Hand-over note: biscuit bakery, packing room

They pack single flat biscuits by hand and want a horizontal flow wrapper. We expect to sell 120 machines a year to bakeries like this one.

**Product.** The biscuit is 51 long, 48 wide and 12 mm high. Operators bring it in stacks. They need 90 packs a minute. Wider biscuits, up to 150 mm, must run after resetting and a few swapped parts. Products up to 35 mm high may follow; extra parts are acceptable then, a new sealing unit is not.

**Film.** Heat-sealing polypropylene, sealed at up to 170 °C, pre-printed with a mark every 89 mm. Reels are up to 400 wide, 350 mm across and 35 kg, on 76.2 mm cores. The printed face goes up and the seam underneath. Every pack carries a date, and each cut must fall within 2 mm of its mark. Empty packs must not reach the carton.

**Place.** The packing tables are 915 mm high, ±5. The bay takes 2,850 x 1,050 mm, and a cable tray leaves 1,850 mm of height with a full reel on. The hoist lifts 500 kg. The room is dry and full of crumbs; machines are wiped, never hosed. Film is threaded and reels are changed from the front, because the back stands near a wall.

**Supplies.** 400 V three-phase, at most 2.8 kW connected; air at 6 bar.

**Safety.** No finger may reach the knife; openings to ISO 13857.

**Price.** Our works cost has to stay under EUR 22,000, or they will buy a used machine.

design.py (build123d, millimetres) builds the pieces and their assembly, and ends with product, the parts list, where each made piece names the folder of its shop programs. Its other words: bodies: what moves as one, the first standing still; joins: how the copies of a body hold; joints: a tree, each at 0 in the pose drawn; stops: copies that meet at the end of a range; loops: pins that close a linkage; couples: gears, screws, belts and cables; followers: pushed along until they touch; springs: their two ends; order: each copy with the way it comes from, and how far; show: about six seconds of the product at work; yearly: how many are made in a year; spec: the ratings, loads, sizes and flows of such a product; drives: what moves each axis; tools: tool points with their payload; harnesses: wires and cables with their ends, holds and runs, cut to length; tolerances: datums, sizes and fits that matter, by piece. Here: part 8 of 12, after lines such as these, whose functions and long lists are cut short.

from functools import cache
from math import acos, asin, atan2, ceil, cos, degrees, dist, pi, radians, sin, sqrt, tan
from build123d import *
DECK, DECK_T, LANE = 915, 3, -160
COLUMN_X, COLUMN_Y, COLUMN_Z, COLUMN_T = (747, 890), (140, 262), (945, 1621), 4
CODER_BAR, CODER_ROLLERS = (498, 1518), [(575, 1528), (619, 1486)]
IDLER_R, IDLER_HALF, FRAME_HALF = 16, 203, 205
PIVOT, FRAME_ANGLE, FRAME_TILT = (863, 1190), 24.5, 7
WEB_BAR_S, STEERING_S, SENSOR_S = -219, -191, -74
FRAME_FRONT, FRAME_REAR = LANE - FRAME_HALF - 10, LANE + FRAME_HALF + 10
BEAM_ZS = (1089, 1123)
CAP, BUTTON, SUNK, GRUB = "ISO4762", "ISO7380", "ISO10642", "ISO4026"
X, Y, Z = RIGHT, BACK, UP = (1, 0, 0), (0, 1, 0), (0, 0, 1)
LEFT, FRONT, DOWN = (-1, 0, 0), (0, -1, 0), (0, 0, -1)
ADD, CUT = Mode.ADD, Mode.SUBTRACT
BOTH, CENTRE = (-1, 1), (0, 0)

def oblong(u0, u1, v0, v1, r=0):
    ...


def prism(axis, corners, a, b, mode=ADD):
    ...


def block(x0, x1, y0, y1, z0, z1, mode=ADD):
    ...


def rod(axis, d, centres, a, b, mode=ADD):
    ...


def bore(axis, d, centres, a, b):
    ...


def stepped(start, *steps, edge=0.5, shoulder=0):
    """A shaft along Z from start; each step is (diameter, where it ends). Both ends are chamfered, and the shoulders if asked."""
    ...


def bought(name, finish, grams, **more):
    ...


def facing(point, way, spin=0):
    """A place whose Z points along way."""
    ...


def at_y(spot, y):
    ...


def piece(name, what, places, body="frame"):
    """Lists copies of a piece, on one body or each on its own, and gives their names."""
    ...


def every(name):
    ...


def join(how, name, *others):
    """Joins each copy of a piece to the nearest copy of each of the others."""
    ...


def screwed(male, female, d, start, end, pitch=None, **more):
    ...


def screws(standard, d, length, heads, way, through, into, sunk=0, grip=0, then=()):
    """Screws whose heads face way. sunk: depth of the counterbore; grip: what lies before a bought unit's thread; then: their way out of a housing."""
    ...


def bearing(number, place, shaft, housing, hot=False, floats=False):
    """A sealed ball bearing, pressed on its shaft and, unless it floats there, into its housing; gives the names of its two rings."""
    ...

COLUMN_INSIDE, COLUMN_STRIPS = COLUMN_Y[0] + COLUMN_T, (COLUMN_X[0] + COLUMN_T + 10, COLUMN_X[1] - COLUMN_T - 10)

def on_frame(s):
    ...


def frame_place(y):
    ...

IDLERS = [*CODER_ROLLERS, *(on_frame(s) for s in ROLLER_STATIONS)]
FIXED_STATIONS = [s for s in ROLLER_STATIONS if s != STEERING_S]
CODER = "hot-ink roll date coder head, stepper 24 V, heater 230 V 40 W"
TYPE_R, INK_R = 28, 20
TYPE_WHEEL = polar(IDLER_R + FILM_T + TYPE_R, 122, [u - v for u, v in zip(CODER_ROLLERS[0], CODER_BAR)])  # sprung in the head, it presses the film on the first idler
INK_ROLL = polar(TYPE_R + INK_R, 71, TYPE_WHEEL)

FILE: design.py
def make_coder_head():
    with BuildPart() as part:
        block(-14, 14, -50, 10, -28, 34)
        block(-8.05, 8.05, -50, 10, -22.55, 22.55, CUT)
        prism(Y, [(5, 30), (52, 30), (89, 50), (89, 93, 3), (5, 93, 3)], -40, -32)
        prism(Y, oblong(12, 64, 38, 90, 8), -80, -40)
        rod(Y, 8, (38, 64), -82, -80)
        block(-6, 89, -44, -32, 93, 95)  # lid
        rod(Y, 5, [(19, 84), (57, 84)], -82, -80)  # screw heads
        rod(Y, 5, (81, 85), -42, -40)
        rod(X, 10, (-68, 62), 64, 68)  # bush of the stepper's leads
        rod(Y, 2 * TYPE_R, TYPE_WHEEL, -32, 30)
        bore(X, 5, (-30, -18), -14, 0)
    return part.part


piece("Coder head", bought(CODER, "#c9cacf paint", 1500), Pos(at_y(CODER_BAR, LANE)))


def make_coder_ink_roll():
    with BuildPart() as part:
        rod(Y, 2 * INK_R, INK_ROLL, -32, 30)
    return part.part


piece("Coder ink roll", bought(CODER, "#4c4b52 plastic", 60), Pos(at_y(CODER_BAR, LANE)))


def make_coder_thumb_screw():
    with BuildPart() as part:
        stepped(0, (5, 7), (9, 11))
        prism(X, [(0, 8), (13, 12, 2), (0, 16), (-13, 12, 2)], -2, 2)
    return part.part


piece("Coder thumb screw", bought("wing screw M5 x 6", "black plastic", 6), facing((CODER_BAR[0] - 8, LANE - 30, CODER_BAR[1] - 18), LEFT))
IDLER_AXLES = [*every("Coder axle"), "Idler axle-1", "Idler axle-2", "Steering axle-1", "Idler axle-3"]
IDLER_BEARINGS = [[bearing(6801, facing(at_y(spot, LANE + way[1] * (IDLER_HALF - 5)), way), axle, "Idler roller") for way in (BACK, FRONT)] for spot, axle in zip(IDLERS, IDLER_AXLES)]
screws(CAP, 8, 20, [(PIVOT[0] - 3, COLUMN_INSIDE, z) for z in BEAM_ZS], BACK, "Column", "Frame beam", then=[(-20, 0, 0)])
screws(CAP, 8, 20, [at_y(PIVOT, COLUMN_INSIDE)], BACK, "Column", "Pivot boss", then=[(-20, 0, 0)])
screwed("Pivot rod", "Pivot boss", 10, at_y(PIVOT, FRAME_REAR + 3), at_y(PIVOT, FRAME_REAR + 18))
screws(BUTTON, 8, 25, [(PIVOT[0], FRAME_FRONT - 10, z) for z in BEAM_ZS], FRONT, "Frame link", "Frame beam")
join("press", "Tilt stop pin", "Frame link")
for way, bar in ((FRONT, "Front roller bar"), (BACK, "Rear roller bar")):
    y = LANE + way[1] * (FRAME_HALF + 10)
    screws(BUTTON, 6, 20, [at_y(on_frame(s), y) for s in FIXED_STATIONS], way, bar, "Idler axle")
    screws(BUTTON, 5, 20, [(frame_place(y) * Pos(SENSOR_S, 0, side * 5.5)).position for side in BOTH], way, bar, "Sensor bar")
for way, plate, y in ((FRONT, "Coder plate", FRAME_FRONT), (BACK, "Coder bracket", COLUMN_Y[0])):
    screws(BUTTON, 6, 20, [at_y(spot, y) for spot in CODER_ROLLERS], way, plate, "Coder axle")
    screws(BUTTON, 6, 20, [(CODER_BAR[0], y, CODER_BAR[1] + side * 12) for side in BOTH], way, plate, "Coder bar")
